**Product**
- A floor-standing six-axis robot arm for MAG welding. It is sold ready to weld, with wire feeder, spool holder and water-cooled torch. Cabinet and power source stand apart.

**Who needs it**
- Small steel fabricators who weld thick carbon steel and cannot find welders.
- They buy through dealers, whose fitters install the robot and adjust its drives on site with hand tools.

**Performance**
- Reach 1,500 mm, from the vertical axis to the tool's mounting face.
- Payload 6 kg, centred up to 100 mm ahead of that face and 50 mm off its axis.
- Turns at least 300° on its base.
- At least 140°/s on the three main axes and 260°/s on the wrist.
- Repeats within ±0.1 mm at the wire tip.
- Welds at 500 A with 1.2 mm wire from 15 kg spools.
- The torch cable must not catch in jigs.
- 5,000 hours of running.

**Fits**
- Plinths with four M16 on a 300 mm square. Foot and panel connectors within 550 × 400 mm.
- Torch mounts that dealers stock: 45 mm register, six M4 on a 55 mm circle, 4 mm dowel.
- 220 V single phase, 2 kVA.
- At most 230 kg with a full spool.

**Surroundings**
- Spatter, grinding dust, 0 to 45 °C. Arm to IP65; the feeder's case may be vented.
- ISO 10218-1. The arm must not drop when power fails.

**Business**
- 400 a year.
- Works cost at most €11,000, without cabinet and power source.
- We build robots, with our own machining and assembly. Tooling for the whole arm may cost €80,000, and two fitters build each one.

**Design reasoning**

**Loads and lengths**

1. **Reach comes from four lengths.** The shoulder axis J2 stands 165 mm ahead of J1, and the lower arm is 580 mm. The wrist centre lies 727 mm from the elbow axis J3 (700.5 along the forearm, 196 across). With 114 mm to the tool face, the sum is 1,586 mm.

2. **J2 is the critical joint.** The payload asks 6 × 9.81 × 1.52 = 90 N m at full stretch. With the arm's own weight I estimate 450 N m, or 370 N m with only the torch.

**Where the welding gear rides**

3. **The feeder sits on the elbow.** On the floor, it would push wire through a torch cable that passes every joint. On the elbow, that cable is under 0.9 m long. The price is 8 × 9.81 × 0.49 = 38 N m on J2.

4. **The spool sits on the turret.** On the elbow, 15 kg of wire would add about 72 N m. J2 would then need 442 N m with the torch alone and 522 N m with 6 kg. With the torch alone, its reducer would last only (370 / 442)^(10/3) = 0.55 times as long.

5. **The torch cable runs inside the arm.** Outside, it would catch in jigs. The 18 mm cable lies in a 20 mm liner bore, inside a guide tube of 32 mm bore that also takes the wrist motors' leads. That tube, 35 mm outside, passes the J4 reducer's hollow input. This bore sets the reducer's size; torque does not.

**Six drives**

6. **Weight against drive torque.** Joint loads are estimates from link masses.

| Axis | Needs, N m | Rated / peak, N m | Speed, °/s |
|---|---|---|---|
| J1 | acceleration only | 460 / 1,225 | 259 |
| J2 | 370 torch, 450 with 6 kg | 412 / 1,029 | 160 |
| J3 | about 146 | 155 / 412 | 296 |
| J4 | about 15 | 76 / 216 | 294 |
| J5 | about 15 | 22 / 43 | 294 |
| J6 | 6 × 9.81 × 0.05 = 3 | 11 / 22 | 427 |

   J1 turns about 65 kg m² at full stretch, so its peak gives 1,225 / 65 = 19 rad/s². J1 to J3 have cycloidal reducers with their own output bearings. J4 and J5 have strain wave units. Every joint motor has a brake, but the arm's hold without power isn't shown: J2's brake needs 450 / 121 = 3.7 N m, and no brake torque is specified yet.

7. **J2 gets no balancer and no larger reducer.** Either would give reserve for 6 kg at full stretch, but at a cost. The reducer's 412 N m is a life rating, for 6,000 hours at 15 rpm, not a load limit. The motor's 7.2 N m gives 7.2 × 121 × 0.7 = 610 N m, with 0.7 for the gear's efficiency. Under a constant 450 N m the reducer lasts 6,000 × (412 / 450)^(10/3) = 4,470 hours at 15 rpm, and longer in proportion as it turns slower. For 5,000 hours its mean speed may be 15 × 4,470 / 5,000 = 13.4 rpm, or 80°/s. A seam welded at 10 mm/s at full stretch turns J2 by only 0.4°/s.

8. **The wrist motors lie at the forearm's root.** The prongs stand 112 mm apart. On the J5 axis, a 100 mm motor would leave 12 mm of that gap, too little for the 18 mm cable. One belt drives J5. Two belts, mitre gears and a spur pair drive J6, 52 to 1 in all. An eccentric sleeve and a shim set the gears' play.

**Structure**

9. **Iron below J2, aluminium above.** The base is cast iron and the turret ductile iron, since J2 does not lift them. In iron, the 8 kg lower arm alone would gain 8 × (7.2 / 2.7 − 1) = 13 kg.

10. **The lower arm is a closed box beside the turret.** A fork round the joint would need a second cheek and bearing. At its waist the box is about 120 × 65 mm with 8 mm walls, a section modulus near 79,000 mm³. The J2 peak gives 1,029,000 / 79,000 = 13 MPa.

11. **Six M14 screws carry J2.** Their radii add up to 294 mm, so each takes 1,029 / 0.294 = 3.5 kN, or 23 kN of preload at a friction of 0.15. Class 8.8 gives 52 kN. Hardened 28 mm washers spread the clamping force on the aluminium.

12. **The torch mount is phenolic laminate.** It keeps the welding current off the arm.

**Leads that must twist**

13. **One harness rises through J1.** It is clamped under the base's deck and in the turret, with 0.65 m between. At ±170° that is 170 / 0.65 = 260° a metre. The leads for J3 to J6 go on in a 34 mm conduit inside the lower arm.

14. **Welding current, gas and water** leave the turret in a 20 mm line, clipped to the lower arm. In the connector box a wall parts the water fittings from mains and battery cells. The wet side has a drain.

15. **Two guards and J5's limits hold the torch cable in.** Between the prongs it has over 20 mm of slack for the wrist. Left free over 370 mm, that bows out by 2/π × √(20 × 370) = 55 mm, or 64 mm with the cable's radius, and the prongs reach only 19 mm below the axis there. So a folded guard of 2 mm sheet, 189 mm long, closes the gap above and another below. Screws from inside the belt cases hold them in clinch nuts. In aluminium the pair weighs 0.2 kg and asks about 1 N m of J3.

   The guards end 95 mm short of J5, to leave the wrist room. There the limits do the work: the controller lets J5 bend from straight to 90° down. At 90° the top of the cable's bow lies 53 mm above the axis, under the prongs' edge at 57 mm. Bent up, the bow would hang 53 mm down, where the prongs reach only 37 mm. J4 rolls the bend by 150° either way, so the torch loses bends over 90° and those within 30° of straight up.

**Making 400 a year**

- Base, turret, links and covers: sand castings with machined joint faces. Die-casting moulds for so many shapes would not fit €80,000. The process asks for draft, cores and machining stock, mostly 3 mm on the links.
- Shafts, gears, tool flange and metal tubes: turned, with teeth hobbed and most bearing seats ground.
- Boxes, brackets, guards and feeder case: laser-cut or punched sheet, folded and powder coated, with clinch nuts for threads.
- Motor plates and bearing cap: laser-cut plate, finished on the mill.
- Bought: motors, reducers, bearings, seals, belts, mitre gears, connectors, wire drive, spool hub and torch.

**Assembly and service**

1. Bolt the J1 reducer into the turret, then the turret to the base. Fit cable tube, lower clamp and bottom plate.
2. Lower in the J1 motor with its pinion. Fit the J2 reducer from the right and its motor from the left.
3. Bolt on the lower arm. A diamond pin clocks it.
4. Build the elbow on the bench and bolt it on. Add the forearm.
5. Set the wrist between the prongs, then fit the J5 reducer and the support bearing from outside.
6. Fit the wrist motors and tension the belts by sliding their slotted plates. Screw the cable guards between the prongs.
7. Pull in the leads, close the covers with liquid gasket, and zero each joint with a gauge.
8. Add feeder, spool holder and torch on site.

The torch cable draws out toward the wrist. Belt tension is set with hex keys.

**Check against the brief**

- Reach: met, 1,586 mm.
- Payload: to be tested. J2 carries 450 N m at full stretch for the hours asked, by the sum in point 7. By estimate the other axes hold it, J3 with only 9 N m to spare, so J3's load and torque must still be measured.
- Base turn: met, 340°.
- Speeds: met by ratio and motor speed, save J2 under load; slowest main axis 160°/s, slowest wrist axis 294°/s. Lifting 6 kg at full stretch at 140°/s takes 450 × 2.44 / 0.7 = 1.6 kW from J2's 1.5 kW motor, so its short-time torque at 2,820 rpm must be checked.
- Repeatability: to be tested. The wire tip stands 87 mm off the J6 axis, so an estimated 4 minutes of gear play gives ±0.05 mm there. On J1, ±0.1 mm at a tip 2 m out is only ±0.17 minutes, so the play of J1 to J5 must be added up too.
- 500 A: not shown. Torch and connectors are rated for it, but the heating of lead, plug and torch cable must be worked out and tested. 1.2 mm wire, 15 kg spool: met by a tip bored 1.4 mm and a D300 hub.
- Torch cable clear of jigs: to be tested. It is enclosed as far as the forearm's root, then runs between the prongs, where the guards and J5's limits hold its slack in by the sums in point 15. The last 95 mm before J5 stay open above and below, as do 25 mm behind the guards and slots of up to 23 mm beside the upper one's tail, so a thin part of a jig could still reach in there, and the cable may rub on the guards' ends. The upper tail must be widened, the open lengths sleeved and the guards' ends edged with rubber.
- 5,000 hours: to be tested. The J2 reducer is rated for 6,000 hours at 412 N m and 15 rpm.
- Plinth: met, four M16 on 300 mm; foot and connectors 465 × 350 mm.
- Torch mounts: met, 45 mm register, six M4 on 55 mm, 4 mm dowel.
- Supply: to be tested. At full stretch and speed J2's motor alone must give 450 × 2.8 rad/s / 0.7 = 1.8 kW, and more while it accelerates. Losses and power factor come on top: the kVA must be worked out, and the cabinet must limit J2's acceleration as well as combined moves.
- Mass: met by estimate, 200 kg; to be weighed.
- IP65, spatter, grinding dust, 0 to 45 °C and ISO 10218-1: to be tested.
- No drop when power fails: not shown. The brakes' torques must be specified, J2's at 3.7 N m or more, and the hold tested.
- Site adjustment with hand tools: met for belt tension. A new shim for the mitre gears means dismantling one side of the wrist joint. Replacing the J4 belt is slower, because torch cable and wrist leads pass through its pulley.
- Works cost and tooling: not costed. Sand castings and a J2 without balancer serve them. Quotes must be added up against €11,000 and €80,000.
- Two fitters, 400 a year: to be tested by timing a build.

Still open: J4 to J6 have no mechanical end stops, only the controller's limits; the risk assessment must settle whether J4 and J5 need them. The J6 motor must follow J5, which the controller handles. The wire conduit needs a long loop for J2 and J3, and bows out more than 500 mm to the left; the buyer must be asked whether jigs leave that room.

design.py (build123d, millimetres) builds the pieces and their assembly, and ends with product, the parts list, where each made piece names the folder of its shop programs. Its other words: bodies: what moves as one, the first standing still; joins: how the copies of a body hold; joints: a tree, each at 0 in the pose drawn; couples: gears, screws, belts and cables; cables: drawn only; order: each copy with the way it comes from, and how far; show: about six seconds of the product at work; stands: false if it is held, hung or bolted down; mounted: what a wall, door or bench holds; yearly: how many are made in a year; spec: the ratings, loads, sizes and flows of such a product; drives: what moves each axis; tools: tool points with their payload. Part 1 of 5:

FILE: design.py
"""Six-axis MAG welding robot, 1500 mm reach and 6 kg payload, with wire feeder, spool holder and water-cooled torch."""
import math
from dataclasses import dataclass, replace
from functools import cache

from build123d import *


X, Y, Z = Vector(1, 0, 0), Vector(0, 1, 0), Vector(0, 0, 1)
ADD, CUT, COMMON = Mode.ADD, Mode.SUBTRACT, Mode.INTERSECT
DRAFT = math.tan(math.radians(1))
STOCK = 3  # on cast faces that are machined
LEAD = 0.5  # lead-in chamfer of bores and spigots
TIGHT, SLIDING = 0.01, 0.02  # interference of a bearing's fixed ring, and play of a floating one
# Metric screws: pitch, clearance hole, head, counterbore, key
METRIC = {3: (0.5, 3.4, 5.5, 6.2, 2.5), 4: (0.7, 4.5, 7, 8.5, 3), 5: (0.8, 5.5, 8.5, 10, 4), 6: (1, 6.6, 10, 11, 5), 8: (1.25, 9, 13, 15, 6), 10: (1.5, 11, 16, 18, 8), 14: (2, 15.5, 21, 23, 12)}
CLINCH = {3: (4.2, 6.3, 1.5), 4: (5.4, 7.9, 2), 5: (6.4, 8.7, 2), 6: (8.7, 11, 4)}  # self-clinching nuts: hole in the sheet, body, height
FACE_GROOVE = {1.5: (2.1, 1.15), 2: (2.7, 1.5), 2.5: (3.4, 1.9)}  # width and depth by the O-ring's cord: a quarter squeezed, three quarters full
DRILL_POINT, REAMING = 140, 0.2  # a drill's angle, and what it leaves on the diameter for the reamer
WASHER = {4: (4.3, 9, 0.8), 5: (5.3, 10, 1), 10: (10.5, 20, 2), 14: (15, 28, 2.5)}  # ISO 7089, hardened: bore, outside, thickness
WIDE_WASHER = (4.3, 12, 1)  # ISO 7093 M4, hardened


# ---------------------------------------------------------------- modelling features

def plane(axis, level):
    """The sketch plane across an axis; its coordinates are the other two, in the order x, y, z."""
    return {"X": Plane.YZ.offset(level), "Y": Plane.XZ.offset(-level), "Z": Plane.XY.offset(level)}[axis]


def spots(axis, level, points):
    return tuple(plane(axis, level).from_local_coords(p) for p in points)


def polar(radius, angle, centre=(0, 0)):
    return (centre[0] + radius * math.cos(math.radians(angle)), centre[1] + radius * math.sin(math.radians(angle)))


def circle_of(diameter, count, start=0, centre=(0, 0)):
    return [polar(diameter / 2, start + 360 * k / count, centre) for k in range(count)]


def grid(us, vs):
    return [(u, v) for u in us for v in vs]


def aim(at, way, across=None):
    """The place at a point with its z along way and its x along across."""
    way = Vector(way)
    return Location(Plane(at, across if across is not None else (Y if abs(way.X) > 0.9 else X - way * way.X), way))


def rounded(*corners):
    """An outline from anticlockwise corners (u, v, radius), as the circles (u, v, r) that it runs round; r is negative in a hollow."""
    points, circles = [Vector(u, v) for u, v, _ in corners], []
    for k, (_, _, r) in enumerate(corners):
        a, b = (points[k] - points[k - 1]).normalized(), (points[(k + 1) % len(points)] - points[k]).normalized()
        r = math.copysign(r, a.cross(b).Z)
        centre = points[k] + Z.cross(a + b) * (r / (1 + a.dot(b)))
        circles.append((centre.X, centre.Y, r))
    return circles


def oblong(u0, u1, v0, v1, r):
    return rounded((u0, v0, r), (u1, v0, r), (u1, v1, r), (u0, v1, r))


def contour(circles, inset=0.0, least=1.0):
    """The face inside the lines and arcs that run round the circles, drawn in by inset."""
    normals = []
    for (u0, v0, r0), (u1, v1, r1) in zip(circles, circles[1:] + circles[:1]):
        turn = math.atan2(v1 - v0, u1 - u0) - math.acos((r0 - r1) / math.hypot(u1 - u0, v1 - v0))
        normals.append(Vector(math.cos(turn), math.sin(turn)))
    arcs = []
    for k, (u, v, r) in enumerate(circles):
        a, b, sense = normals[k - 1], normals[k], math.copysign(1, r)
        radius = sense * max(sense * (r - inset), least)
        centre = Vector(u, v) - (a + b) * ((radius - r + inset) / max(1 + a.dot(b), 1e-6))
        sweep = sense * (math.degrees(math.atan2(a.cross(b).Z, a.dot(b))) * sense % 360)
        arcs.append([centre + n * radius for n in (a, a.rotate(Axis.Z, sweep / 2), b)])
    return Face(Wire([e for arc, after in zip(arcs, arcs[1:] + arcs[:1]) for e in (Edge.make_three_point_arc(*arc), Edge.make_line(arc[2], after[0]))]))


def slab(axis, outline, a, b, inset=0.0, mode=ADD):
    """An outline extruded along an axis from a to b."""
    return extrude(plane(axis, a) * contour(outline, inset), b - a, dir={"X": X, "Y": Y, "Z": Z}[axis], mode=mode)


def stepped(axis, outline, levels, mode=ADD, least=1.0):
    """An outline lofted through levels (place along the axis, inset)."""
    return loft([plane(axis, at) * contour(outline, inset, least) for at, inset in levels], ruled=True, mode=mode)


def drafted(axis, outline, a, b, parting=0.0, inset=0.0, mode=ADD):
    """A slab whose walls lean in from the parting."""
    widest = min(max(parting, a), b)
    return stepped(axis, outline, [(at, inset + abs(at - widest) * DRAFT) for at in sorted({a, widest, b})], mode)


def block(x0, x1, y0, y1, z0, z1, mode=ADD):
    return extrude(Face(Wire.make_polygon([(x0, y0, z0), (x1, y0, z0), (x1, y1, z0), (x0, y1, z0)])), z1 - z0, dir=Z, mode=mode)


def turned(profile, at=(0, 0, 0), way=Z, mode=ADD, across=None):
    """A profile of (radius, height) revolved about the line through at."""
    section = Face(Wire.make_polygon([(r, 0, h) for r, h in profile]))
    return revolve(aim(at, way, across) * section, Axis(at, way), mode=mode)


def steps(*rows, bore=0):
    """The profile of a stepped round from rows (diameter, from, to)."""
    return [(bore / 2, rows[0][1]), *((d / 2, h) for d, a, b in rows for h in (a, b)), (bore / 2, rows[-1][2])]


def rods(points, way, profile, mode=ADD):
    """The same turned shape at several points."""
    shape = Solid.revolve(Face(Wire.make_polygon([(r, 0, h) for r, h in profile])), 360, Axis.Z)
    return add([aim(p, way) * shape for p in points], mode=mode)


def rod(at, way, d, a, b, mode=ADD):
    return rods([at], way, steps((d, a, b)), mode)


@dataclass(frozen=True)
class Bore:
    """A flat-bottomed bore whose mouth lies at "at" and looks along way."""
    at: Vector
    way: Vector
    d: float
    depth: float
    lead: float = LEAD

    def deeper(self, more):
        return replace(self, depth=self.depth + more)

    def grooved(self, cord):
        """The groove for a face O-ring in its mouth."""
        wide, deep = FACE_GROOVE[cord]
        return Bore(self.at, self.way, self.d + 2 * wide, deep, 0)


@dataclass(frozen=True)
class Screws:
    """Socket screws whose heads bear at seats and look along way; grip is what they clamp."""
    d: int
    length: float
    grip: float
    way: Vector
    seats: tuple
    passage: float = 0  # length of a drilled way that goes on beyond the thread

    def seen_from(self, place):
        frame = Plane(place)
        return replace(self, way=frame.to_local_coords(frame.origin + self.way), seats=tuple(frame.to_local_coords(p) for p in self.seats))

    def only(self, *numbers):
        return replace(self, seats=tuple(self.seats[n] for n in numbers))

    def on_washers(self, size=None):
        t = (size or WASHER[self.d])[2]
        return replace(self, grip=self.grip + t, seats=tuple(q + self.way * t for q in self.seats))

    def depths(self, through=None):
        """Length of the thread, and of the hole that is drilled for it."""
        pitch = METRIC[self.d][0]
        thread = math.ceil(self.length - self.grip + 1.6 * pitch)
        return (through, through) if through else (thread, self.passage or thread + math.ceil(2 * pitch))


def bore(*bores):
    for b in bores:
        mouth = [(b.d / 2, -b.lead), (b.d / 2 + b.lead, 0), (b.d / 2 + b.lead, 0.01), (0, 0.01)] if b.lead else [(b.d / 2, 0), (0, 0)]
        turned([(0, -b.depth), (b.d / 2, -b.depth), *mouth], b.at, b.way, CUT)


def reamed(*holes):
    """Holes for dowels and gauge pins; the drill goes 1 deeper than the reamer."""
    for b in holes:
        core, foot = (b.d - REAMING) / 2, -b.depth - 1
        turned([(0, foot - core / math.tan(math.radians(DRILL_POINT / 2))), (core, foot), (core, -b.depth), (b.d / 2, -b.depth), (b.d / 2, 0.5), (0, 0.5)], b.at, b.way, CUT)


def clearance(screws, sink=0):
    """Clearance holes, with counterbores that are sink deep."""
    _, hole, _, wide, _ = METRIC[screws.d]
    rods(screws.seats, screws.way, steps((hole, -screws.grip - 0.01, 0), (wide, 0, sink)) if sink else steps((hole, -screws.grip - 0.01, 0.01)), CUT)


def clinched(screws, t):
    """The holes of the clinch nuts that screws go into, in sheet of thickness t."""
    rods([p - screws.way * screws.grip for p in screws.seats], screws.way, steps((CLINCH[screws.d][0], -t, 0)), CUT)


def tap_drill(d):
    return round(d - METRIC[d][0] + 0.01, 1)


def tapped(screws, through=None):
    """The tapped holes that screws go into, blind or through a wall of that thickness."""
    (thread, drilled), r = screws.depths(through), screws.d / 2
    core = tap_drill(screws.d) / 2
    foot = [(0, -thread)] if through else [(0, -drilled - core / math.tan(math.radians(DRILL_POINT / 2))), (core, -drilled), (core, -thread)]
    rods([p - screws.way * screws.grip for p in screws.seats], screws.way, [*foot, (r, -thread), (r, 0.01), (0, 0.01)], CUT)


@dataclass(frozen=True)
class Stops:
    """The end stops of a joint about y: a lug on the lower arm runs between two lugs on the other link, each with a buffer. Angles count from x toward z."""
    radius: float
    angle: float  # of the arm's lug
    ends: tuple  # where that lug stands on the other link when it meets a buffer, the lesser first
    thick: float
    buffer: tuple  # diameter, height, thread
    y: float

    @property
    def inner(self):
        return self.radius - self.buffer[0] / 2 - 1

    @property
    def lugs(self):
        """For each buffer's lug: the angle that it lies along, and how far it stands aside from that line."""
        return [(end, side * (self.thick + self.buffer[1])) for end, side in zip(self.ends, (-1, 1))]

    def point(self, centre, angle, aside, radius=None):
        return polar(aside, angle + 90, polar(radius or self.radius, angle, centre))

    def outline(self, centre, angle, aside=0, inner=None, more=0):
        a, b, half = inner or self.inner, 2 * self.radius - self.inner + more, self.thick / 2 + more
        return rounded(*((*self.point(centre, angle, aside + v, u), 3) for u, v in ((a, -half), (b, -half), (b, half), (a, half))))

    def lug(self, centre, angle, aside, root, top):
        """A drafted lug that has its thickness at the buffer's height."""
        drafted("Y", self.outline(centre, angle, aside), *sorted((root, top)), root, 0.1 - abs(self.y - root) * DRAFT)

    def studs(self, centre):
        """The buffers' studs, each on the face of its lug."""
        return [Screws(self.buffer[2], 10, 0, spots("Y", 0, [polar(-math.copysign(1, aside), a + 90)])[0], spots("Y", self.y, [self.point(centre, a, aside - math.copysign(self.thick / 2, aside))])) for a, aside in self.lugs]


def belt_centres(teeth, small, large, pitch):
    """The distance between two pulleys that a belt of so many teeth gives."""
    r1, r2, c = small * pitch / math.tau, large * pitch / math.tau, teeth * pitch / 2
    for _ in range(20):
        a = math.asin((r2 - r1) / c)
        c = (teeth * pitch - r1 * (math.pi - 2 * a) - r2 * (math.pi + 2 * a)) / (2 * math.cos(a))
    return c


# ---------------------------------------------------------------- axes and pose

J2_X, J2_Z, ARM_LENGTH, J4_Z, J5_X, FLANGE_X = 165, 446.5, 580, 196, 700.5, 114
LEAN, PITCH, WRIST_DOWN = 27.5, 34, 90  # lower arm back from upright, forearm above level, wrist below the forearm's line
GROUND = Location()  # base and turret are drawn in this frame
ARM = Pos(J2_X, 0, J2_Z) * Rot(0, -LEAN, 0)  # on J2, z along the lower arm
ELBOW = ARM * Pos(0, 0, ARM_LENGTH) * Rot(0, LEAN - PITCH, 0)  # on J3, x along the forearm
FOREARM = ELBOW * Pos(0, 0, J4_Z)  # on J4
WRIST = FOREARM * Pos(J5_X, 0, 0) * Rot(0, WRIST_DOWN, 0)  # on J5, x along J6


# ---------------------------------------------------------------- bought drives

@dataclass(frozen=True)
class Servo:
    """An AC servo motor with brake and absolute encoder; its flange has the standard sizes of its frame."""
    frame: float
    pilot: float
    spigot: float
    circle: float
    screw: int
    flange: float
    length: float
    shaft: float
    reach: float
    key: float


SERVO_130 = Servo(130, 110, 4, 145, 8, 12, 155, 22, 45, 6)
SERVO_80 = Servo(80, 70, 3, 90, 6, 8, 130, 19, 35, 6)
SERVO_60 = Servo(60, 50, 3, 70, 5, 7, 125, 14, 30, 5)
SERVO_40 = Servo(40, 30, 2.5, 46, 4, 5, 100, 8, 25, 0)


@dataclass(frozen=True)
class Reducer:
    """A reducer with its own output bearing. Its flange seats on z = 0; the pilot lies below, the output face above."""
    outer: float
    flange: float
    pilot: float
    depth: float
    nose: float
    output: float
    face: float
    circle: float
    count: int
    screw: int
    bore: float


J1_GEAR = Reducer(222, 20, 191, 18, 40, 150, 46, 208, 8, 8, 66)  # hollow cycloidal, size 50C
J2_GEAR = Reducer(190, 24, 160, 24, 44, 132, 50, 175, 16, 8, 37)  # cycloidal, size 40E
J3_GEAR = Reducer(145, 18, 124, 16, 26, 100, 32, 135, 16, 6, 31)  # cycloidal, size 20E
J4_GEAR = Reducer(147, 11, 115, 32.5, 21, 97, 25, 132, 12, 5, 45)  # hollow strain wave, size 32
J5_GEAR = Reducer(80, 6, 62, 0, 31, 54, 35, 72, 8, 4, 12)  # strain wave, size 17; its body lies on the output's side
J1_RATIO, J2_RATIO, J3_RATIO, J4_RATIO, J5_RATIO = 32.54, 121, 81, 50, 80
DECK_RING, TUBE_RING, RING_130, RING_80 = (70, 2.5), (56, 2), (SERVO_130.pilot, 2), (SERVO_80.pilot, 1.5)  # bore and cord of the O-rings that keep the grease in
OUTPUT_RINGS = [(122, 2), (90, 2)]  # on the output faces of J2 and J3
DRAW_GRIP = 28  # an M6 draws the input gears of J2 and J3 on to their motors' shafts
J2_LUG, J3_LUG = 68, 246
J2_STOPS = Stops(114, J2_LUG, (J2_LUG - 157, J2_LUG + 57), 22, (25, 12, 8), -50)
J3_STOPS = Stops(91, J3_LUG, (J3_LUG - 83, J3_LUG + 83), 18, (20, 8, 6), -38)
# At each joint's zero a gauge pin slips through one link into a reamed hole in the next: diameter and place on the first link
ZERO_PINS = {"J1": (6, polar(164, 133)), "J2": (6, polar(106, 120)), "J3": (6, polar(86, 286)), "J4": (4, 226.5), "J5": (4, (41, 17)), "J6": (4, 46)}

# ---------------------------------------------------------------- base

FOOT, FOOT_H, FOOT_WAIST, ANCHORS, ANCHOR_HOLE = 175, 27, 160, 300, 18  # four M16 on a 300 square
DRUM_R, DRUM_IN, BASE_H, NECK_Y = 155, 143, 166, 130
RELIEF_X, RELIEF_H, RELIEF_D = 55, 9, 292  # channel and recess under the foot
DECK_Z, DECK_TOP, CELLAR_R = 42, 58, 125  # the floor that carries the J1 reducer
FOOT_OUTLINE = rounded((FOOT, FOOT, 12), (110, FOOT, 10), (95, FOOT_WAIST, 10), (-95, FOOT_WAIST, 10), (-110, FOOT, 10), (-FOOT - STOCK, FOOT, 14), (-FOOT - STOCK, -FOOT, 14), (-110, -FOOT, 10),
                       (-95, -FOOT_WAIST, 10), (95, -FOOT_WAIST, 10), (110, -FOOT, 10), (FOOT, -FOOT, 12), (FOOT, -110, 10), (FOOT_WAIST, -95, 10), (FOOT_WAIST, 95, 10), (FOOT, 110, 10))
DRUM_OUTLINE = [(0, 0, DRUM_R), (-94, NECK_Y + 30, -30), (-FOOT + 3, NECK_Y - 7, 7), (-FOOT + 3, 7 - NECK_Y, 7), (-94, -NECK_Y - 30, -30)]
BASE_WINDOW = oblong(-104, 104, 17, 140, 12)  # from the connector box into the base
ANCHOR_SEAT, ANCHOR_SPOTS = 36, spots("Z", FOOT_H - 2, grid((-ANCHORS / 2, ANCHORS / 2), (-ANCHORS / 2, ANCHORS / 2)))  # for an ISO 7089 washer and a 24 socket
FOOT_BOSS = Vector(87, -126, FOOT_H)
DRAIN_D, DECK_DRAINS = 6.6, [polar(106, a) for a in range(-135, 180, 45)]  # for oil and condensate
TUBE_D, TUBE_IN, TUBE_FLANGE, TUBE_FLANGE_T, TUBE_TOP = 55, 49, 92, 5, 186  # cable tube through J1
BASE_BORES = {"relief": Bore(Z * 0, -Z, RELIEF_D, RELIEF_H, 0), "ceiling": Bore(Z * (DECK_Z - 5), -Z, 150, 5, 0), "tube": Bore(Z * DECK_Z, -Z, TUBE_D + 1, DECK_TOP - DECK_Z),
              "deck": Bore(Z * (DECK_TOP + STOCK + 5), Z, 180, 5, 0), "J1": Bore(Z * (DECK_TOP + STOCK), Z, J1_GEAR.output, STOCK)}
BASE_GROOVES = {"J1": Bore(Z * DECK_TOP, Z, DECK_RING[0] + 2 * DECK_RING[1], FACE_GROOVE[DECK_RING[1]][1], 0), "tube": BASE_BORES["tube"].grooved(TUBE_RING[1])}
J1_OUTPUT_SCREWS = Screws(10, 30, DECK_TOP - DECK_Z, -Z, spots("Z", DECK_Z, circle_of(120, 9)))
TUBE_SCREWS = Screws(5, 12, TUBE_FLANGE_T, -Z, spots("Z", DECK_Z - TUBE_FLANGE_T, circle_of(78, 4, 45)))
BOTTOM_T = 2
BOTTOM_SCREWS = Screws(5, 10, BOTTOM_T, -Z, spots("Z", RELIEF_H - BOTTOM_T, circle_of(274, 6, 30)))
BOX_X, BOX_Y, BOX_Z, BOX_T, BOX_LIP, BOX_SCREW_Y = -275, 150, 5, 2, 42, 116  # connector box
BOX_SCREWS = Screws(5, 12, BOX_T, -X, spots("X", -FOOT - BOX_T, grid((-BOX_SCREW_Y, BOX_SCREW_Y), (48, 124))))
LUG_T = 1
BASE_EARTH_SCREW = Screws(6, 12, BOX_T + LUG_T, -X, spots("X", -FOOT - BOX_T - LUG_T, [(-BOX_SCREW_Y, 86)]))
PANEL_SCREWS = Screws(4, 8, BOX_T, -X, spots("X", BOX_X - BOX_T, grid((-138, 0, 138), (17, 154))))
NAMEPLATE_HOLES = Screws(5, 8, 0, -Y, spots("Y", -NECK_Y, grid((-111,), (57, 102, 146))))
DRUM_HOLES = [Screws(5, 6, 0, Vector(*polar(1, a)), (Vector(*polar(DRUM_R, a), 36),)) for a in (240, 270)]
# A V-ring round the rim's rebate bears on the turret. Behind it runs the channel of the J1 stop: a screw's head under the turret meets a pad on the block in its middle
V_RING, REBATE_W = (296, 6.5, 8), 8  # seat, width and fitted height
STOP_R, CHANNEL_W, CHANNEL_Z, STOP_BLOCK, STOP_PAD = 164, 18, 157, 20, (5, 16, 8)
BASE_ZERO = Bore(Vector(*ZERO_PINS["J1"][1], CHANNEL_Z), Z, ZERO_PINS["J1"][0], 8)
# The harness through J1 is a flat bundle, clamped under the deck and in the turret with a slack turn between: 0.65 m take the twist, 260 degrees a metre.
BUNDLE, CLAMP_T, CLAMP_W, CLAMP_HOLES, CLAMP_X = (41, 21), 1.5, 14, 62, -92
CLAMP_PAD_Z = 32  # level with the heads of the screws under the deck
BASE_CLAMP_AT = aim(Vector(CLAMP_X, 0, CLAMP_PAD_Z), -Z, Y)
# Its leads: diameter, and place through and across the bundle
POWER_LEADS = [(9, 5.5, -10.5), (9, 6, -1), (7, -5.5, -13.5), (6, 1, -16.5), (4.5, -8, -8), (4.5, -1.5, -1.5)]
ENCODER_LEADS = [(4, 8, 5.5), (4, 3, 5.5), (4, -5, -4.5), (4, -8.5, -1), (4, -3, -8), (4, 0.5, -5.5)]
WELDING_LEADS = {"current": (11, -5, 6), "feeder": (7, 5.5, 11), "gas": (6, -5, 15), "water in": (6, 1.5, 16.5)}


def clamp_screws(at):
    return Screws(5, 10, CLAMP_T, Z, spots("Z", CLAMP_T, grid((-CLAMP_HOLES / 2, CLAMP_HOLES / 2), (0,)))).seen_from(at.inverse())


BASE_CLAMP_SCREWS = clamp_screws(BASE_CLAMP_AT)

# ---------------------------------------------------------------- turret

RIM_R, RIM_Z, SPIGOT_R = 170, BASE_H + 2, 118
J1_SEAT = DECK_TOP + J1_GEAR.face
J1_MODULE, CENTRE_TEETH, PINION_TEETH = 2, 72, 29
J1_MOTOR = Vector(-J1_MODULE * (CENTRE_TEETH + PINION_TEETH) / 2, 0, 180)
CENTRE_GEAR_Z, CENTRE_GEAR_W, CHAMBER_Z, WELL_D = 131, 20, 164, 168
J2_AXIS, J2_SEAT, J2_MOTOR_Y, SHOULDER_R = Vector(J2_X, 0, J2_Z), -25, 59, 96
WEDGE_X, WEDGE_Y, WEDGE_SLOPE, WEDGE_LENGTH, TURRET_WALL = -212, 112, 6, 268, 9
SEAM = Pos(WEDGE_X, 0, 305) * Rot(0, -WEDGE_SLOPE, 0)  # the joint face of the turret cover
# The upright, row by row: height, back, front, right, left, corner radius
UPRIGHT = [(176, 20, 166, -76, 86, 50), (220, 30, 170, -62, 76, 38), (262, 40, 183, -46, 68, 27), (305, 52, 201, -31, 60, 18), (350, 66, 223, -22, 56, 13), (395, 73, 243, -20, 54, 12), (440, 76, 252, -20, 54, 12)]
GROOVE = rounded((146, 200, 8), (270, 200, 8), (270, 340, 8), (192, 340, 8), (158, 264, 120))  # between the two front ribs
GROOVE_Y = (-2, 36)
POCKET_Y, POCKET_ROOT, POCKET_INSET, SIDE_PLATE_T = -186, -10, -3, 3  # the cable pocket on the right
POCKET = rounded((-112, 230, 6), (89, 230, 6), (84, 282, 120), (65, 329, 6), (-112, 310, 6))
SIDE_PLATE_SCREWS = Screws(4, 10, SIDE_PLATE_T, -Y, spots("Y", POCKET_Y - SIDE_PLATE_T, [(-104, 238), (79, 238), (59, 320), (-104, 303)]))
CONDUIT_D, CONDUIT_PORT = 34, Vector(84, -150, 284)
OUTLET, OUTLET_W, OUTLET_T = Vector(-170, -122, 248), 70, 3  # the black plate of the welding line
OUTLET_PAD, OUTLET_ROOT = oblong(OUTLET.X - 37, OUTLET.X + 37, OUTLET.Z - 37, OUTLET.Z + 37, 8), 4 - WEDGE_Y
OUTLET_SCREWS = Screws(4, 10, OUTLET_T, -Y, spots("Y", OUTLET.Y - OUTLET_T, circle_of(79, 4, 45, (OUTLET.X, OUTLET.Z))))
PAD_Y, PAD_TOPS = 172, {-1: 198, 1: 222}  # mounting pads on both sides of the rim; the left one carries the spool
PADS, PAD_ROOT, PAD_INSET = {side: oblong(-35, 35, RIM_Z, top, 2) for side, top in PAD_TOPS.items()}, 130, 0.1
POST_T = 12
POST_SCREWS = Screws(8, 25, POST_T, Y, spots("Y", PAD_Y + POST_T, grid((-13, 13), (184, 210))))
PAD_HOLES = Screws(8, 12, 0, -Y, spots("Y", -PAD_Y, grid((-16, 16), (186,))))
TAIL = oblong(-230, -180, 172, 196, 3)  # the lug under the wedge
FEED_PAD, FEED_PAD_Z = oblong(-30, 30, 96, 150, 8), 198  # on the deck: the riser on the left pad feeds the spigot through it
STOP_SCREW = Screws(10, 16, 0, -Z, (Vector(STOP_R, 0, RIM_Z),))
TRACK_R, TRACK_W = 151, 20  # the machined track of the V-ring
TURRET_ZEROS = {"J1": Bore(Vector(*ZERO_PINS["J1"][1], RIM_Z), -Z, ZERO_PINS["J1"][0], 22), "J2": Bore(J2_AXIS + spots("Y", -22, [ZERO_PINS["J2"][1]])[0], -Y, ZERO_PINS["J2"][0], 10)}
J2_STUDS = J2_STOPS.studs((J2_X, J2_Z))
J1_CASE_SCREWS = Screws(8, 35, J1_GEAR.flange, -Z, spots("Z", J1_SEAT - J1_GEAR.flange, circle_of(J1_GEAR.circle, J1_GEAR.count, 22.5)))
J1_MOTOR_SCREWS = Screws(8, 20, SERVO_130.flange, Z, spots("Z", J1_MOTOR.Z + SERVO_130.flange, circle_of(SERVO_130.circle, 4, 45, (J1_MOTOR.X, 0))))
J1_MOTOR_BLIND, J1_MOTOR_THROUGH = J1_MOTOR_SCREWS.only(0, 3), J1_MOTOR_SCREWS.only(1, 2)  # the front pair lies over the grease
J2_CASE_SCREWS = Screws(8, 35, J2_GEAR.flange, -Y, spots("Y", J2_SEAT - J2_GEAR.flange, circle_of(J2_GEAR.circle, J2_GEAR.count, 11.25, (J2_X, J2_Z))))
J2_MOTOR_SCREWS = Screws(8, 25, SERVO_130.flange, Y, spots("Y", J2_MOTOR_Y + SERVO_130.flange, circle_of(SERVO_130.circle, 4, 45, (J2_X, J2_Z))))
TURRET_COVER_SCREWS = Screws(5, 16, 7, Z, spots("Z", 7, grid((13, WEDGE_LENGTH - 13), (11 - WEDGE_Y, WEDGE_Y - 11))))  # in the frame of the seam
TURRET_GLAND = Vector(4, WEDGE_Y, 290)  # way out for the J2 motor's leads
J1_SEAL, CENTRE_BEARING, CENTRE_BEARING_Z = (TUBE_D, 72, 8), (65, 85, 10), 153
TURRET_BORES = {"J1": Bore(Z * J1_SEAT, -Z, J1_GEAR.pilot, J1_GEAR.depth + 2), "ceiling": Bore(Z * (CENTRE_BEARING_Z - 5), -Z, 112, 5, 0), "well": Bore(J1_MOTOR + Z * 5, Z, WELL_D, 5, 0),
                "bearing": Bore(Z * CENTRE_BEARING_Z, -Z, CENTRE_BEARING[1] + SLIDING, CHAMBER_Z - CENTRE_BEARING_Z),
                "seal": Bore(Z * CHAMBER_Z, -Z, J1_SEAL[1], J1_SEAL[2]), "tube": Bore(Z * CHAMBER_Z, -Z, TUBE_D + 3, 24, 0),
                "J1 motor": Bore(J1_MOTOR, Z, SERVO_130.pilot, 6), "J2": Bore(J2_AXIS + Y * J2_SEAT, -Y, J2_GEAR.pilot, J2_GEAR.depth + 2), "J2 motor": Bore(J2_AXIS + Y * J2_MOTOR_Y, Y, SERVO_130.pilot, 18),
                "outlet": Bore(OUTLET, -Y, 32, 22, 0), "gland": Bore(TURRET_GLAND, Y, 32, 12, 0)}
TURRET_GROOVES = {name: TURRET_BORES[name].grooved(RING_130[1]) for name in ("J1 motor", "J2 motor")}
BAY_FLOOR = 201
BAY_PLUGS = Screws(8, 8, 0, Z, spots("Z", BAY_FLOOR, grid((-182,), (-72, 72))))  # they close the holes that hold the casting on the mill
HARNESS_AT, HARNESS_T = Vector(4, 34, 255), 3  # the bracket of the harness's upper clamp
TURRET_CLAMP_AT = aim(HARNESS_AT, -Y, X)
TURRET_CLAMP_SCREWS = clamp_screws(TURRET_CLAMP_AT)
HARNESS_SCREWS = Screws(5, 12, HARNESS_T, Z, spots("Z", J1_MOTOR.Z + STOCK + HARNESS_T, grid((HARNESS_AT.X - 22, HARNESS_AT.X + 22), (HARNESS_AT.Y + 22,))))
J2_PLUGS = Screws(8, 8, 0, Y, spots("Y", J2_MOTOR_Y, [(J2_X, J2_Z - 73), (J2_X, J2_Z + 73)]), 62)  # grease in and out
J1_PLUGS = Screws(8, 8, 0, Z, spots("Z", J1_MOTOR.Z + STOCK, [(10, -78), (10, 78)]), 22)

# ---------------------------------------------------------------- lower arm

J3_SEAT = -25
J2_FACE, J3_FACE, ARM_SPIGOT = J2_SEAT - J2_GEAR.face, J3_SEAT - J3_GEAR.face, 3
ARM_OUTLINE = [(0, 0, 89), (323, 205, -278), (401, 390, -360), (0, ARM_LENGTH, 67), (1413, 250, 1500)]
ARM_BOW = [(-119, -100), (-165, 285), (-110, 660)]  # the outer face: y, z
ARM_BELLY = [(J2_FACE + 2 * STOCK, 85), (-93, 190), (-103, 290), (-88, 400), (J3_FACE + 2 * STOCK, 512)]  # the inner face
ARM_EDGE, ARM_WALL = 11, 8
SHOULDER_POCKET, SHOULDER_FLOOR = [(0, 0, 74), (20, 102, 16), (-43, 95, 14)], -92
ELBOW_POCKET, ELBOW_FLOOR = [(0, ARM_LENGTH, 55), (-24, 470, 10), (12, 468, 10)], -71
J2_BOLTS, J3_BOLTS = [(45, 0), (42, 29), (42, -29)], [(32, 0), (30, 21), (30, -21)]  # one of two groups
J2_OUTPUT_HOLES = Screws(14, 45, 20, -Y, spots("Y", J2_FACE - 20, [(s * u, v) for s in (1, -1) for u, v in J2_BOLTS]))
J3_OUTPUT_HOLES = Screws(10, 35, 16, -Y, spots("Y", J3_FACE - 16, [(s * u, ARM_LENGTH + v) for s in (1, -1) for u, v in J3_BOLTS]))
J2_OUTPUT_SCREWS, J3_OUTPUT_SCREWS, SPOT_FACE = J2_OUTPUT_HOLES.on_washers(), J3_OUTPUT_HOLES.on_washers(), {14: 30, 10: 22}
ARM_BORES = [Bore(Y * (J2_FACE + ARM_SPIGOT), Y, J2_GEAR.output, ARM_SPIGOT), Bore(Vector(0, J3_FACE + ARM_SPIGOT, ARM_LENGTH), Y, J3_GEAR.output, ARM_SPIGOT)]
ARM_FACES = [Bore(seat.at + Y * 6, Y, 2 * stops.inner - 3, 6, 0) for seat, stops in zip(ARM_BORES, (J2_STOPS, J3_STOPS))]
ARM_GROOVES = [Bore(seat.at - Y * ARM_SPIGOT, Y, d + 2 * FACE_GROOVE[cord][0], FACE_GROOVE[cord][1], 0) for seat, (d, cord) in zip(ARM_BORES, OUTPUT_RINGS)]
DOWEL_L, DIAMOND_LAND = {8: 24, 6: 20, 4: 10}, {8: 1.5, 6: 1.2}
# The spigot centres each output, and a diamond pin between two blind holes clocks it
ARM_DOWELS = [Bore(at, Y, d, DOWEL_L[d] / 2) for at, d in ((Vector(0, J2_FACE, -46), 8), (Vector(0, J3_FACE, ARM_LENGTH + 34), 6))]
ARM_ZEROS = [Bore(spots("Y", face + 2 * STOCK, [ZERO_PINS[joint][1]])[0] + Z * z, Y, ZERO_PINS[joint][0], 26) for joint, face, z in (("J2", J2_FACE, 0), ("J3", J3_FACE, ARM_LENGTH))]
VENT_RELIEF, VENT_WALL = 5, 8  # a plugged hole on each axis holds the casting on the mill, and lets the air out when the joint is greased
ARM_PLUGS = Screws(8, 8, 0, -Y, tuple(seat.at - Y * (ARM_SPIGOT + VENT_RELIEF + VENT_WALL) for seat in ARM_BORES))
HOLDERS, HOLDER_H = [Vector(12, -108, 88), Vector(-8, -94, 478)], 26  # feet of the conduit's two holders, and its height over them
HOLDER_SCREWS = Screws(5, 12, 3, -Y, tuple(q - Y * 3 for q in HOLDERS))
HOSE_D, CLIP_T, CLIP_HOLES = 20, 1.5, 36
CLIPS = [Vector(-42, -164, 175), Vector(-41, -167, 298), Vector(-35, -160, 434)]
CLIP_PADS_CAST, CLIP_PAD_ROOT = -169, 9  # the three pads are cast to one level, and the arm lies on them for its first cut
CLIP_SCREWS = Screws(4, 8, CLIP_T, -Y, tuple(p + Vector(s * CLIP_HOLES / 2, -CLIP_T, 0) for p in CLIPS for s in (-1, 1)))

# ---------------------------------------------------------------- elbow

J4_AXIS, J3_MOTOR_Y, ELBOW_R, SHELF_Z = Z * J4_Z, 69, 77, 78
BARREL_BACK, J4_SEAT, BARREL_FRONT, BARREL_R, NOSE_X = 88, 200, 233, 90, 250
J4_BELT, J4_TEETH = 80, (20, 40)  # HTD 5M
J4_MOTOR = Vector(138, belt_centres(J4_BELT, *J4_TEETH, 5), J4_Z)
J4_PLATE_T, J4_BELT_X = 6, 113
NECK = [(0, 0, ELBOW_R - 3), (88, -29, 18), (175, 120, 20), (110, 150, 12), (70, 103, -26)]
SHELF = rounded((-118, 38, 6), (-84, 16, 40), (-66, -22, 4), (40, 0, 4), (40, SHELF_Z + STOCK, 3), (-118, SHELF_Z + STOCK, 4))
SHELF_RECESS = rounded((-109, 42, 4), (-84, 26, 4), (-62, 56, 4), (-109, 56, 4))
CHIN, CHIN_Y = rounded((116, 70, 10), (156, 45, 8), (178, 48, 6), (194, 135, 4), (104, 135, 4)), (-48, 58)
PEAR = [(0, J4_Z, 74), (126, J4_Z, 45)]  # the belt case, seen from behind
CHAMBER, CHAMBER_Y = rounded((116, 88, 18), (194, 92, 18), (226, 251, 16), (88, 246, 14), (110, 178, 140)), -104
ELBOW_COVER_Y, ELBOW_PORT = -144, (154, 136)
ELBOW_COVER_SCREWS = Screws(5, 30, 21, -Y, spots("Y", CHAMBER_Y - 21, [(103, 232), (212, 224), (189, 121), (126, 103)]))
BELT_COVER_X = 63
BELT_COVER_SCREWS = Screws(4, 20, 13, -X, spots("X", BARREL_BACK - 13, [*(polar(67, a, (0, J4_Z)) for a in (90, 150, 210, 270)), (116, J4_Z + 41), (116, J4_Z - 41), (164, J4_Z)]))
J3_CASE_SCREWS = Screws(6, 30, J3_GEAR.flange, -Y, spots("Y", J3_SEAT - J3_GEAR.flange, circle_of(J3_GEAR.circle, J3_GEAR.count)))
J3_MOTOR_SCREWS = Screws(6, 16, SERVO_80.flange, Y, spots("Y", J3_MOTOR_Y + SERVO_80.flange, circle_of(SERVO_80.circle, 4, 45)))
J4_CASE_SCREWS = Screws(5, 20, J4_GEAR.flange, X, spots("X", J4_SEAT + J4_GEAR.flange, circle_of(J4_GEAR.circle, J4_GEAR.count, 15, (0, J4_Z))))
NOSE_SCREWS = Screws(4, 16, 8, X, spots("X", BARREL_FRONT + 8, circle_of(163, 4, 45, (0, J4_Z))))
J4_PLATE_SCREWS = Screws(5, 16, J4_PLATE_T, X, spots("X", J4_MOTOR.X, grid((J4_MOTOR.Y - 13, J4_MOTOR.Y + 11), (J4_Z - 37, J4_Z + 37)))).on_washers()
J4_MOTOR_SCREWS = Screws(5, 12, SERVO_60.flange, X, spots("X", J4_MOTOR.X + SERVO_60.flange, circle_of(SERVO_60.circle, 4, 45, (J4_MOTOR.Y, J4_Z))))
BRACKET_T = 4
SEAT_SCREWS = Screws(8, 18, BRACKET_T, Z, spots("Z", SHELF_Z + BRACKET_T, grid((-100, 10), (0, 60))))  # the accessory pad: four M8, 16 deep, on 110 x 60
J3_PLUGS = Screws(8, 8, 0, Y, spots("Y", J3_MOTOR_Y, [(0, -47), (0, 47)]), 26)  # grease in and out
ELBOW_GLAND = Vector(148, CHIN_Y[1], 84)  # way out for the leads of the J3 and J4 motors
J4_ZERO_PAD = oblong(218, 234, J4_Z - 14, J4_Z + 14, 3)
ELBOW_ZEROS = {"J3": Bore(spots("Y", -22, [ZERO_PINS["J3"][1]])[0], -Y, ZERO_PINS["J3"][0], 10), "J4": Bore(Vector(ZERO_PINS["J4"][1], -BARREL_R - 2, J4_Z), -Y, ZERO_PINS["J4"][0], 19)}
J3_STUDS, J3_LUG_Y = J3_STOPS.studs((0, 0)), -49
J3_LUG_HOLES = spots("Y", J3_LUG_Y, [J3_STOPS.point((0, 0), *lug) for lug in J3_STOPS.lugs])
ELBOW_BORES = {"J3": Bore(Y * J3_SEAT, -Y, J3_GEAR.pilot, J3_GEAR.depth + 2), "J3 motor": Bore(Y * J3_MOTOR_Y, Y, SERVO_80.pilot, 16),
               "mouth": Bore(J4_AXIS + X * BARREL_FRONT, X, J4_GEAR.outer + 3, BARREL_FRONT - J4_SEAT), "J4": Bore(J4_AXIS + X * J4_SEAT, X, J4_GEAR.pilot, J4_GEAR.depth + 3),
               "gland": Bore(ELBOW_GLAND, Y, 25, 18, 0)}
J3_MOTOR_GROOVE = ELBOW_BORES["J3 motor"].grooved(RING_80[1])

# ---------------------------------------------------------------- forearm

J4_FACE, HUB_R, HUB_WALL = J4_SEAT + J4_GEAR.face, 66, 16
PRONG = rounded((283, -49, 10), (372, -48, 80), (452, -9, 150), (615, -21, 300), (686, -56, 60), (745, -52, 24), (754, 46, 24), (275, 93, 14), (268, 55, 40))
GAP_Y, WEB_Y, COVER_Y, SKIN_Y, ROOT_Y, ROOT_X, CROTCH_X, RIM = 56, 61, 76, 95, 50, 281, 380, 6
COVER_SPOTS = [(276, 45), (287, -24), (346, -41), (346, 81), (474, -4), (474, 68.5), (604, -17), (602, 56), (728, -44), (739, 32)]
COVER_SCREWS = {side: Screws(4, 16, 8, Y * side, spots("Y", side * (COVER_Y + 8), COVER_SPOTS)) for side in (-1, 1)}
J5_BELT, J5_TEETH, J6_BELTS, J6_TEETH = 260, (24, 30), (169, 175), (18, 60)  # HTD 3M
MOTOR_Z, IDLER_Z, WRIST_PLATE_T, INNER_BELT_Y, OUTER_BELT_Y = 52, 30, 5, 72, 84
J5_AXIS = X * J5_X
J5_MOTOR = Vector(J5_X - math.sqrt(belt_centres(J5_BELT, *J5_TEETH, 3) ** 2 - MOTOR_Z ** 2), -WEB_Y, MOTOR_Z)
IDLER = Vector(J5_X - math.sqrt(belt_centres(J6_BELTS[1], *J6_TEETH, 3) ** 2 - IDLER_Z ** 2), WEB_Y, IDLER_Z)
J6_MOTOR = Vector(IDLER.X - math.sqrt(belt_centres(J6_BELTS[0], *J6_TEETH, 3) ** 2 - (MOTOR_Z - IDLER_Z) ** 2), WEB_Y, MOTOR_Z)
WRIST_PLATE, WRIST_PLATE_SLOTS = oblong(-21, 40, -36, 21, 6), [(-9, -28), (15, -28), (29, -3)]  # the third screw stands between the belt's runs
SLOT_TRAVEL, WRIST_TRAVEL = 2, 3.5  # each way, to tension a belt; the J6 motor also follows its idler
IDLER_PLATE, IDLER_SLOTS = [(-36, 4, 8), (-4, -8, 14), (33, -20, 8), (33, 20, 8), (-4, 10, 14)], [(-36, 4), (33, -20), (33, 20)]


def slide_screws(at, slots):
    """Three M4 x 12 that lock a belt's tension; their washers bridge the slots."""
    side = math.copysign(1, at.Y)
    return Screws(4, 12, WRIST_PLATE_T, Y * side, spots("Y", side * (WEB_Y + WRIST_PLATE_T), [(at.X + u, at.Z + v) for u, v in slots])).on_washers()


def wrist_motor_screws(at):
    side = math.copysign(1, at.Y)
    return Screws(4, 10, SERVO_40.flange, Y * -side, spots("Y", side * (WEB_Y - SERVO_40.flange), circle_of(SERVO_40.circle, 2, 135, (at.X, at.Z))))


J5_PLATE_SCREWS, J6_PLATE_SCREWS, IDLER_SCREWS = slide_screws(J5_MOTOR, WRIST_PLATE_SLOTS), slide_screws(J6_MOTOR, WRIST_PLATE_SLOTS), slide_screws(IDLER, IDLER_SLOTS)
J5_MOTOR_SCREWS, J6_MOTOR_SCREWS = wrist_motor_screws(J5_MOTOR), wrist_motor_screws(J6_MOTOR)
GUIDE_D, GUIDE_IN, GUIDE_BACK, GUIDE_PILOT, GUIDE_FLANGE, GUIDE_FLANGE_T = 35, 32, 100, 50, 58, 3  # cable guide through J4
J4_OUTPUT_HOLES = Screws(5, 25, HUB_WALL, X, spots("X", J4_FACE + HUB_WALL, circle_of(72, 12, 315)))
J4_OUTPUT_SCREWS = J4_OUTPUT_HOLES.only(*range(10))  # those that a straight driver reaches over the floor
HUB_SPOT_FACE = 82
J5_CASE_SCREWS = Screws(4, 14, J5_GEAR.flange, -Y, spots("Y", -WEB_Y - J5_GEAR.flange, circle_of(J5_GEAR.circle, J5_GEAR.count, 22.5, (J5_X, 0))))
GUARD_T, GUARD_SHIM = 2, 0.8  # washers take up the scatter of the cast gap
GUARD_SCREWS = {side: Screws(4, 10, WEB_Y - GAP_Y + GUARD_SHIM, Y * side, spots("Y", side * WEB_Y, [(CROTCH_X + 22, -8), (CROTCH_X + 22, 68)])) for side in (-1, 1)}
# Two equal guards hold the torch cable between the prongs: where their tail, their flanges and their front end lie along x, and the places of their outer faces
CABLE_GUARD_X, CABLE_GUARDS_AT = (416, 546, 605), {"upper": Pos(0, 0, 60), "lower": Pos(0, 0, -16) * Rot(180, 0, 0)}
CABLE_GUARD_SCREWS = {f"{name} guard {hand}": Screws(4, 10, WEB_Y - GAP_Y + GUARD_SHIM, Y * side, spots("Y", side * WEB_Y, grid((556, 574), (z,))))
                      for name, z in (("upper", 49), ("lower", -5)) for hand, side in (("right", -1), ("left", 1))}  # clear of the belts
SUPPORT_BEARING, SUPPORT_Y = (50, 65, 7), 58
FOREARM_BORES = {"J5 seat": Bore(J5_AXIS - Y * (WEB_Y + 3), -Y, 84, 3, 0), "support face": Bore(J5_AXIS + Y * 72, Y, 82, 4, 0),
                 "J4": Bore(X * (J4_FACE - ARM_SPIGOT), -X, J4_GEAR.output, ARM_SPIGOT), "collar": Bore(X * J4_FACE, -X, GUIDE_FLANGE + 1, GUIDE_FLANGE_T, 0),
                 "guide": Bore(X * (J4_FACE + GUIDE_FLANGE_T), -X, GUIDE_PILOT, HUB_WALL),
                 "J5": Bore(J5_AXIS - Y * WEB_Y, -Y, J5_GEAR.pilot, 28), "support": Bore(J5_AXIS + Y * 68, Y, SUPPORT_BEARING[1] + SLIDING, 68 - GAP_Y + 1)}
FOREARM_ZEROS = {"J4": Bore(Vector(ZERO_PINS["J4"][1], -HUB_R, 0), -Y, ZERO_PINS["J4"][0], 6), "J5": Bore(J5_AXIS + spots("Y", WEB_Y, [ZERO_PINS["J5"][1]])[0], Y, ZERO_PINS["J5"][0], 7)}

# ---------------------------------------------------------------- wrist

J5_FACE, CHEEK_Y, CHEEK_R, WRIST_GAP = J5_GEAR.face - J5_GEAR.flange - WEB_Y, 54, 33, (-20, 24)
WRIST_R, WRIST_BACK, WRIST_FRONT, CAP_T, CAP_CIRCLE, LUG_R = 52, 62, 100, 10, 100, 5.5
J6_BEARING = (60, 90, 13)  # crossed rollers
J6_MODULE, RING_TEETH, J6_PINION_TEETH, J6_SHIFT, J6_GEAR_W = 1, 66, 14, 0.3, 8
SHAFT_Y, SHAFT_D, MITRE_TEETH, MITRE_BACK = J6_MODULE * (RING_TEETH + J6_PINION_TEETH) / 2, 8, 20, 20
J6_BEARING_X, NIP = WRIST_FRONT - J6_BEARING[2], 0.15  # each ring stands proud of its seat by the nip, so that its screws clamp it
WRIST_MOUTH = WRIST_FRONT - NIP
J6_BACKLASH, MITRE_BACKLASH = 0.01, 0.015  # off each tooth of the spur pair and of the mitre gears: 4 minutes of arc at the flange, 0.055 each way at the wire's tip
B698, ECCENTRIC_D, ECCENTRIC, TRUNNION_SHIM = (8, 19, 6), 22, 0.2, 0.5  # an eccentric sleeve sets the spur pair's play and a shim the mitre gears'
J6_REAR_SEAL, GEAR_ROOM_X = (45, 52, 4), 76
SHAFT_TOP, SHAFT_SEAT, TRUNNION_END, TRUNNION_PILOT = -30, 72, 78, 26
FLANGE_D, FLANGE_BORE, FLANGE_CIRCLE = 68, 45, 55  # the tool face: 68 h7, 45 H7, six M4 on 55
J5_OUTPUT_SCREWS = Screws(5, 18, 11, Y, spots("Y", J5_FACE + 11, grid((-11, 11), (-19, 19))))
TRUNNION_SCREWS = Screws(5, 25, 17, Y, spots("Y", CHEEK_Y + 17, [(0, -19), (0, 19)]))
CAP_SCREWS = Screws(4, 14, 5, X, spots("X", WRIST_FRONT + 5, circle_of(CAP_CIRCLE, 4, 45)))
RING_SCREWS = Screws(3, 30, 23, X, spots("X", J6_BEARING_X + 23, circle_of(FLANGE_CIRCLE, 6, 30)))
MOUNT_HOLES = Screws(4, 16, 8, X, spots("X", FLANGE_X + 8, circle_of(FLANGE_CIRCLE, 6)))
MOUNT_SCREWS = MOUNT_HOLES.on_washers(WIDE_WASHER)  # the washers spread the load on the laminate
FLANGE_PIN = 15  # the angle of the tool's dowel, on the screws' circle
FLANGE_DOWEL, CAP_ZERO = (Bore(spots("X", x, [polar(r, FLANGE_PIN)])[0], X, ZERO_PINS["J6"][0], depth) for x, r, depth in ((FLANGE_X, FLANGE_CIRCLE / 2, 6), (WRIST_FRONT + CAP_T, ZERO_PINS["J6"][1], 12)))
WRIST_ZERO = Bore(spots("Y", CHEEK_Y, [ZERO_PINS["J5"][1]])[0], Y, ZERO_PINS["J5"][0], 5)
LOCK_X, LOCK_FLAT, LOCK_WALL = 43, 8.5, 21  # two set screws on the sleeve's flat turn it, and lock each other
SLEEVE_LOCKS = Screws(5, 16, 0, -Z, spots("Z", -LOCK_FLAT - LOCK_WALL, grid((LOCK_X,), (SHAFT_Y - 4.5, SHAFT_Y + 4.5))))
WRIST_PLUG = Screws(8, 8, 0, Z, (Vector(81.5, 0, WRIST_R),))  # for the gears' grease
WRIST_BORES = {"bearing": Bore(X * WRIST_MOUTH, X, J6_BEARING[1], J6_BEARING[2] - NIP), "gears": Bore(X * J6_BEARING_X, X, 80, J6_BEARING_X - GEAR_ROOM_X, 0),
               "seal": Bore(X * GEAR_ROOM_X, X, *J6_REAR_SEAL[1:]), "cable": Bore(X * GEAR_ROOM_X, X, J6_REAR_SEAL[0] + 1, 20, 0),
               "shaft": Bore(Vector(SHAFT_TOP, SHAFT_Y, -ECCENTRIC), -X, ECCENTRIC_D, SHAFT_SEAT - SHAFT_TOP), "pinion": Bore(Vector(SHAFT_TOP, SHAFT_Y, -ECCENTRIC), -X, 18, J6_BEARING_X - SHAFT_TOP, 0),
               "trunnion": Bore(Y * CHEEK_Y, Y, TRUNNION_PILOT, 11), "J5": Bore(Y * J5_FACE, -Y, 20, 4)}
ACCESS_D = 9.2  # through the left cheek, for the screws of the J5 output


# ================================================================ castings: a skin with stock, less a cored room, then the machined features

@cache
def base_skin():
    with BuildPart() as p:
        drafted("Z", FOOT_OUTLINE, -STOCK, FOOT_H, FOOT_H)
        drafted("Z", DRUM_OUTLINE, FOOT_H, BASE_H + STOCK, FOOT_H)
        turned([(0, 0), (13, 0), (12, 10), (0, 10)], FOOT_BOSS)
    return p.part


@cache
def base_room():
    with BuildPart() as p:
        floor = DECK_TOP + STOCK
        turned([(0, -STOCK), (CELLAR_R, -STOCK), (CELLAR_R, DECK_Z - 9), (CELLAR_R - 8, DECK_Z - 1), (80, DECK_Z - 1), (76, DECK_Z - STOCK), (25, DECK_Z - STOCK), (25, floor + STOCK), (82, floor + STOCK),
                (88, floor - 2), (DRUM_IN - 8, floor - 2), (DRUM_IN, floor + 6), (DRUM_IN + 1, BASE_H + STOCK), (0, BASE_H + STOCK)])
        slab("Z", oblong(CLAMP_X - 9, CLAMP_X + 8, -40, 40, 4), CLAMP_PAD_Z, DECK_Z, mode=CUT)
        slab("X", BASE_WINDOW, -FOOT - 10, -100)
    return p.part

def make_base():
    with BuildPart() as p:
        add(base_skin())
        add(base_room(), mode=CUT)
        block(-200, 200, -200, 200, -10, 0, CUT)
        block(-200, 200, -200, 200, BASE_H, BASE_H + 10, CUT)
        block(-200, -FOOT, -200, 200, -10, 200, CUT)
        block(-RELIEF_X, RELIEF_X, -200, 200, -10, RELIEF_H, CUT)
        bore(*BASE_BORES.values(), *BASE_GROOVES.values())
        rods(ANCHOR_SPOTS, Z, steps((ANCHOR_HOLE, -FOOT_H, 0), (ANCHOR_SEAT, 0, 3)), CUT)
        rods(spots("Z", 0, DECK_DRAINS), Z, steps((DRAIN_D, DECK_Z - 4, DECK_TOP + 4)), CUT)
        turned(steps((V_RING[0] + 2 * REBATE_W, RIM_Z - V_RING[2], BASE_H), bore=V_RING[0]), mode=CUT)
        with BuildSketch(Plane.XY.offset(CHANNEL_Z)) as channel:
            Circle(STOP_R + CHANNEL_W / 2)
            Circle(STOP_R - CHANNEL_W / 2, mode=CUT)
            with Locations((-STOP_R, 0)):
                Rectangle(2 * CHANNEL_W, STOP_BLOCK, mode=CUT)
            fillet([v for v in channel.vertices() if v.X < 0], 3)
        extrude(amount=BASE_H - CHANNEL_Z, mode=CUT)
        reamed(BASE_ZERO)
        clearance(J1_OUTPUT_SCREWS)
        for screws in (TUBE_SCREWS, BOTTOM_SCREWS, BOX_SCREWS, BASE_EARTH_SCREW, NAMEPLATE_HOLES, BASE_CLAMP_SCREWS, *DRUM_HOLES):
            tapped(screws)
    return p.part


def upright(rows):
    """The turret's upright, lofted through rows; back and front lean away from the parting."""
    lean = 1.6 * DRAFT
    return loft([plane("Z", z) * contour(rounded((x0 - y0 * lean, y0, r), (x1 + y0 * lean, y0, r), (x1, 0, 60), (x1 - y1 * lean, y1, r), (x0 + y1 * lean, y1, r), (x0, 0, 60))) for z, x0, x1, y0, y1, r in rows])


def under_seam(x0, x1, low):
    """An outline between two x, from a height up past the joint face of the cover."""
    top = lambda x: SEAM.position.Z + (x - WEDGE_X) * math.tan(math.radians(WEDGE_SLOPE)) + 25
    return rounded((x0, low, 8), (x1, low, 8), (x1, top(x1), 7), (x0, top(x0), 7))


@cache
def turret_skin():
    with BuildPart() as wedge:
        stepped("Y", under_seam(WEDGE_X, 72, 192), [(-WEDGE_Y, 5), (3 - WEDGE_Y, 2), (0, 0), (WEDGE_Y - 3, 2), (WEDGE_Y, 5)])
        split(bisect_by=Plane(SEAM).offset(STOCK), keep=Keep.BOTTOM)
    with BuildPart() as shoulder:
        turned([(0, J2_SEAT - STOCK), (SHOULDER_R - 0.5, J2_SEAT - STOCK), (SHOULDER_R, 0), (SHOULDER_R - 1, J2_MOTOR_Y - 8), (SHOULDER_R - 6, J2_MOTOR_Y + STOCK), (0, J2_MOTOR_Y + STOCK)], J2_AXIS, Y, across=-Z)
    with BuildPart() as p:
        turned([(0, J1_SEAT - STOCK), (SPIGOT_R, J1_SEAT - STOCK), (SPIGOT_R, RIM_Z), (TRACK_R - 9, RIM_Z), (TRACK_R - 7, RIM_Z - STOCK), (TRACK_R + 6, RIM_Z - STOCK), (TRACK_R + 8, RIM_Z),
                (RIM_R, RIM_Z), (RIM_R, 182), (RIM_R - 4, 186), (150, 189), (144, 196), (141, 226), (134, 238), (120, 244), (0, 256)], across=-X)
        turned(steps((78, 110, RIM_Z), (WELL_D + 18, RIM_Z, 200)), X * J1_MOTOR.X)
        add(wedge.part)
        upright(UPRIGHT)
        add(shoulder.part)
        drafted("Y", POCKET, POCKET_Y - STOCK, POCKET_ROOT, inset=POCKET_INSET)
        drafted("Y", OUTLET_PAD, OUTLET.Y - STOCK, OUTLET_ROOT)
        for side, pad in PADS.items():
            drafted("Y", pad, *sorted((side * PAD_ROOT, side * (PAD_Y + STOCK))), inset=PAD_INSET)
        drafted("Y", TAIL, -15, 15)
        drafted("Y", oblong(STOP_R - 16, STOP_R + 13, RIM_Z - STOCK, 196, 2), -13, 13)  # boss of the stop screw
        drafted("Y", oblong(J2_X - 63, J2_X - 34, J2_Z + 66, J2_Z + 101, 5), -22, 4)  # lug of the zero pin
        for lug in J2_STOPS.lugs:  # each stop's lug, and its root
            J2_STOPS.lug((J2_X, J2_Z), *lug, -20, -64)
            drafted("Y", J2_STOPS.outline((J2_X, J2_Z), *lug, SHOULDER_R - 18, 3), -22, 14)
    return p.part


@cache
def turret_room():
    w = TURRET_WALL
    with BuildPart() as bay:  # under the cover, with the cable pocket beside it and a boss at each screw
        slab("Z", oblong(WEDGE_X + w + 1, 44, w - WEDGE_Y, WEDGE_Y - w, 12), BAY_FLOOR, 360)
        slab("Y", POCKET, POCKET_Y - 10, -48, inset=7)
        slab("Z", oblong(30, 80, -96, -30, 4), 226, 244)
        rods([(SEAM * Pos(seat.X, seat.Y, 0)).position for seat in TURRET_COVER_SCREWS.seats], Z, steps((24, -22, 60)), CUT)
        rods(SIDE_PLATE_SCREWS.seats, Y, steps((16, -12, 26)), CUT)
    with BuildPart() as p:
        floor = J1_MOTOR.Z + STOCK
        turned([(0, J1_SEAT - 10), (92.5, J1_SEAT - 10), (92.5, CHAMBER_Z - 8), (86, CHAMBER_Z - 1), (55, CHAMBER_Z - 1), (52, CENTRE_BEARING_Z - STOCK), (39.5, CENTRE_BEARING_Z - STOCK),
                (39.5, CHAMBER_Z - STOCK), (26, CHAMBER_Z - STOCK), (26, floor), (126, floor), (132, floor + 6), (131, 222), (124, 232), (0, 244)], across=-X)
        slab("Z", FEED_PAD, floor - 1, FEED_PAD_Z, mode=CUT)
        turned(steps((66, 118, 172), (SERVO_130.pilot - 2 * STOCK, 172, floor + 0.5), (WELL_D + 5, floor + 0.5, 205)), X * J1_MOTOR.X)
        add(bay.part)
        rod(CONDUIT_PORT, X, CONDUIT_D + 8, -20, 12)
        upright([(z, x0 + 12, x1 - 42, y0 + 12, y1 - 12, r / 2) for z, x0, x1, y0, y1, r in [(205, 25, 168, -66, 79, 40), *UPRIGHT[2:4], (338, 62, 217, -24, 57, 14)]])
    return p.part


@cache
def shoulder_room():
    with BuildPart() as p:
        turned([(0, J2_SEAT - 10), (77, J2_SEAT - 10), (77, -2), (68, -2), (66, 36), (60, 43), (52, 43), (52, J2_MOTOR_Y + 10), (0, J2_MOTOR_Y + 10)], J2_AXIS, Y)
    return p.part
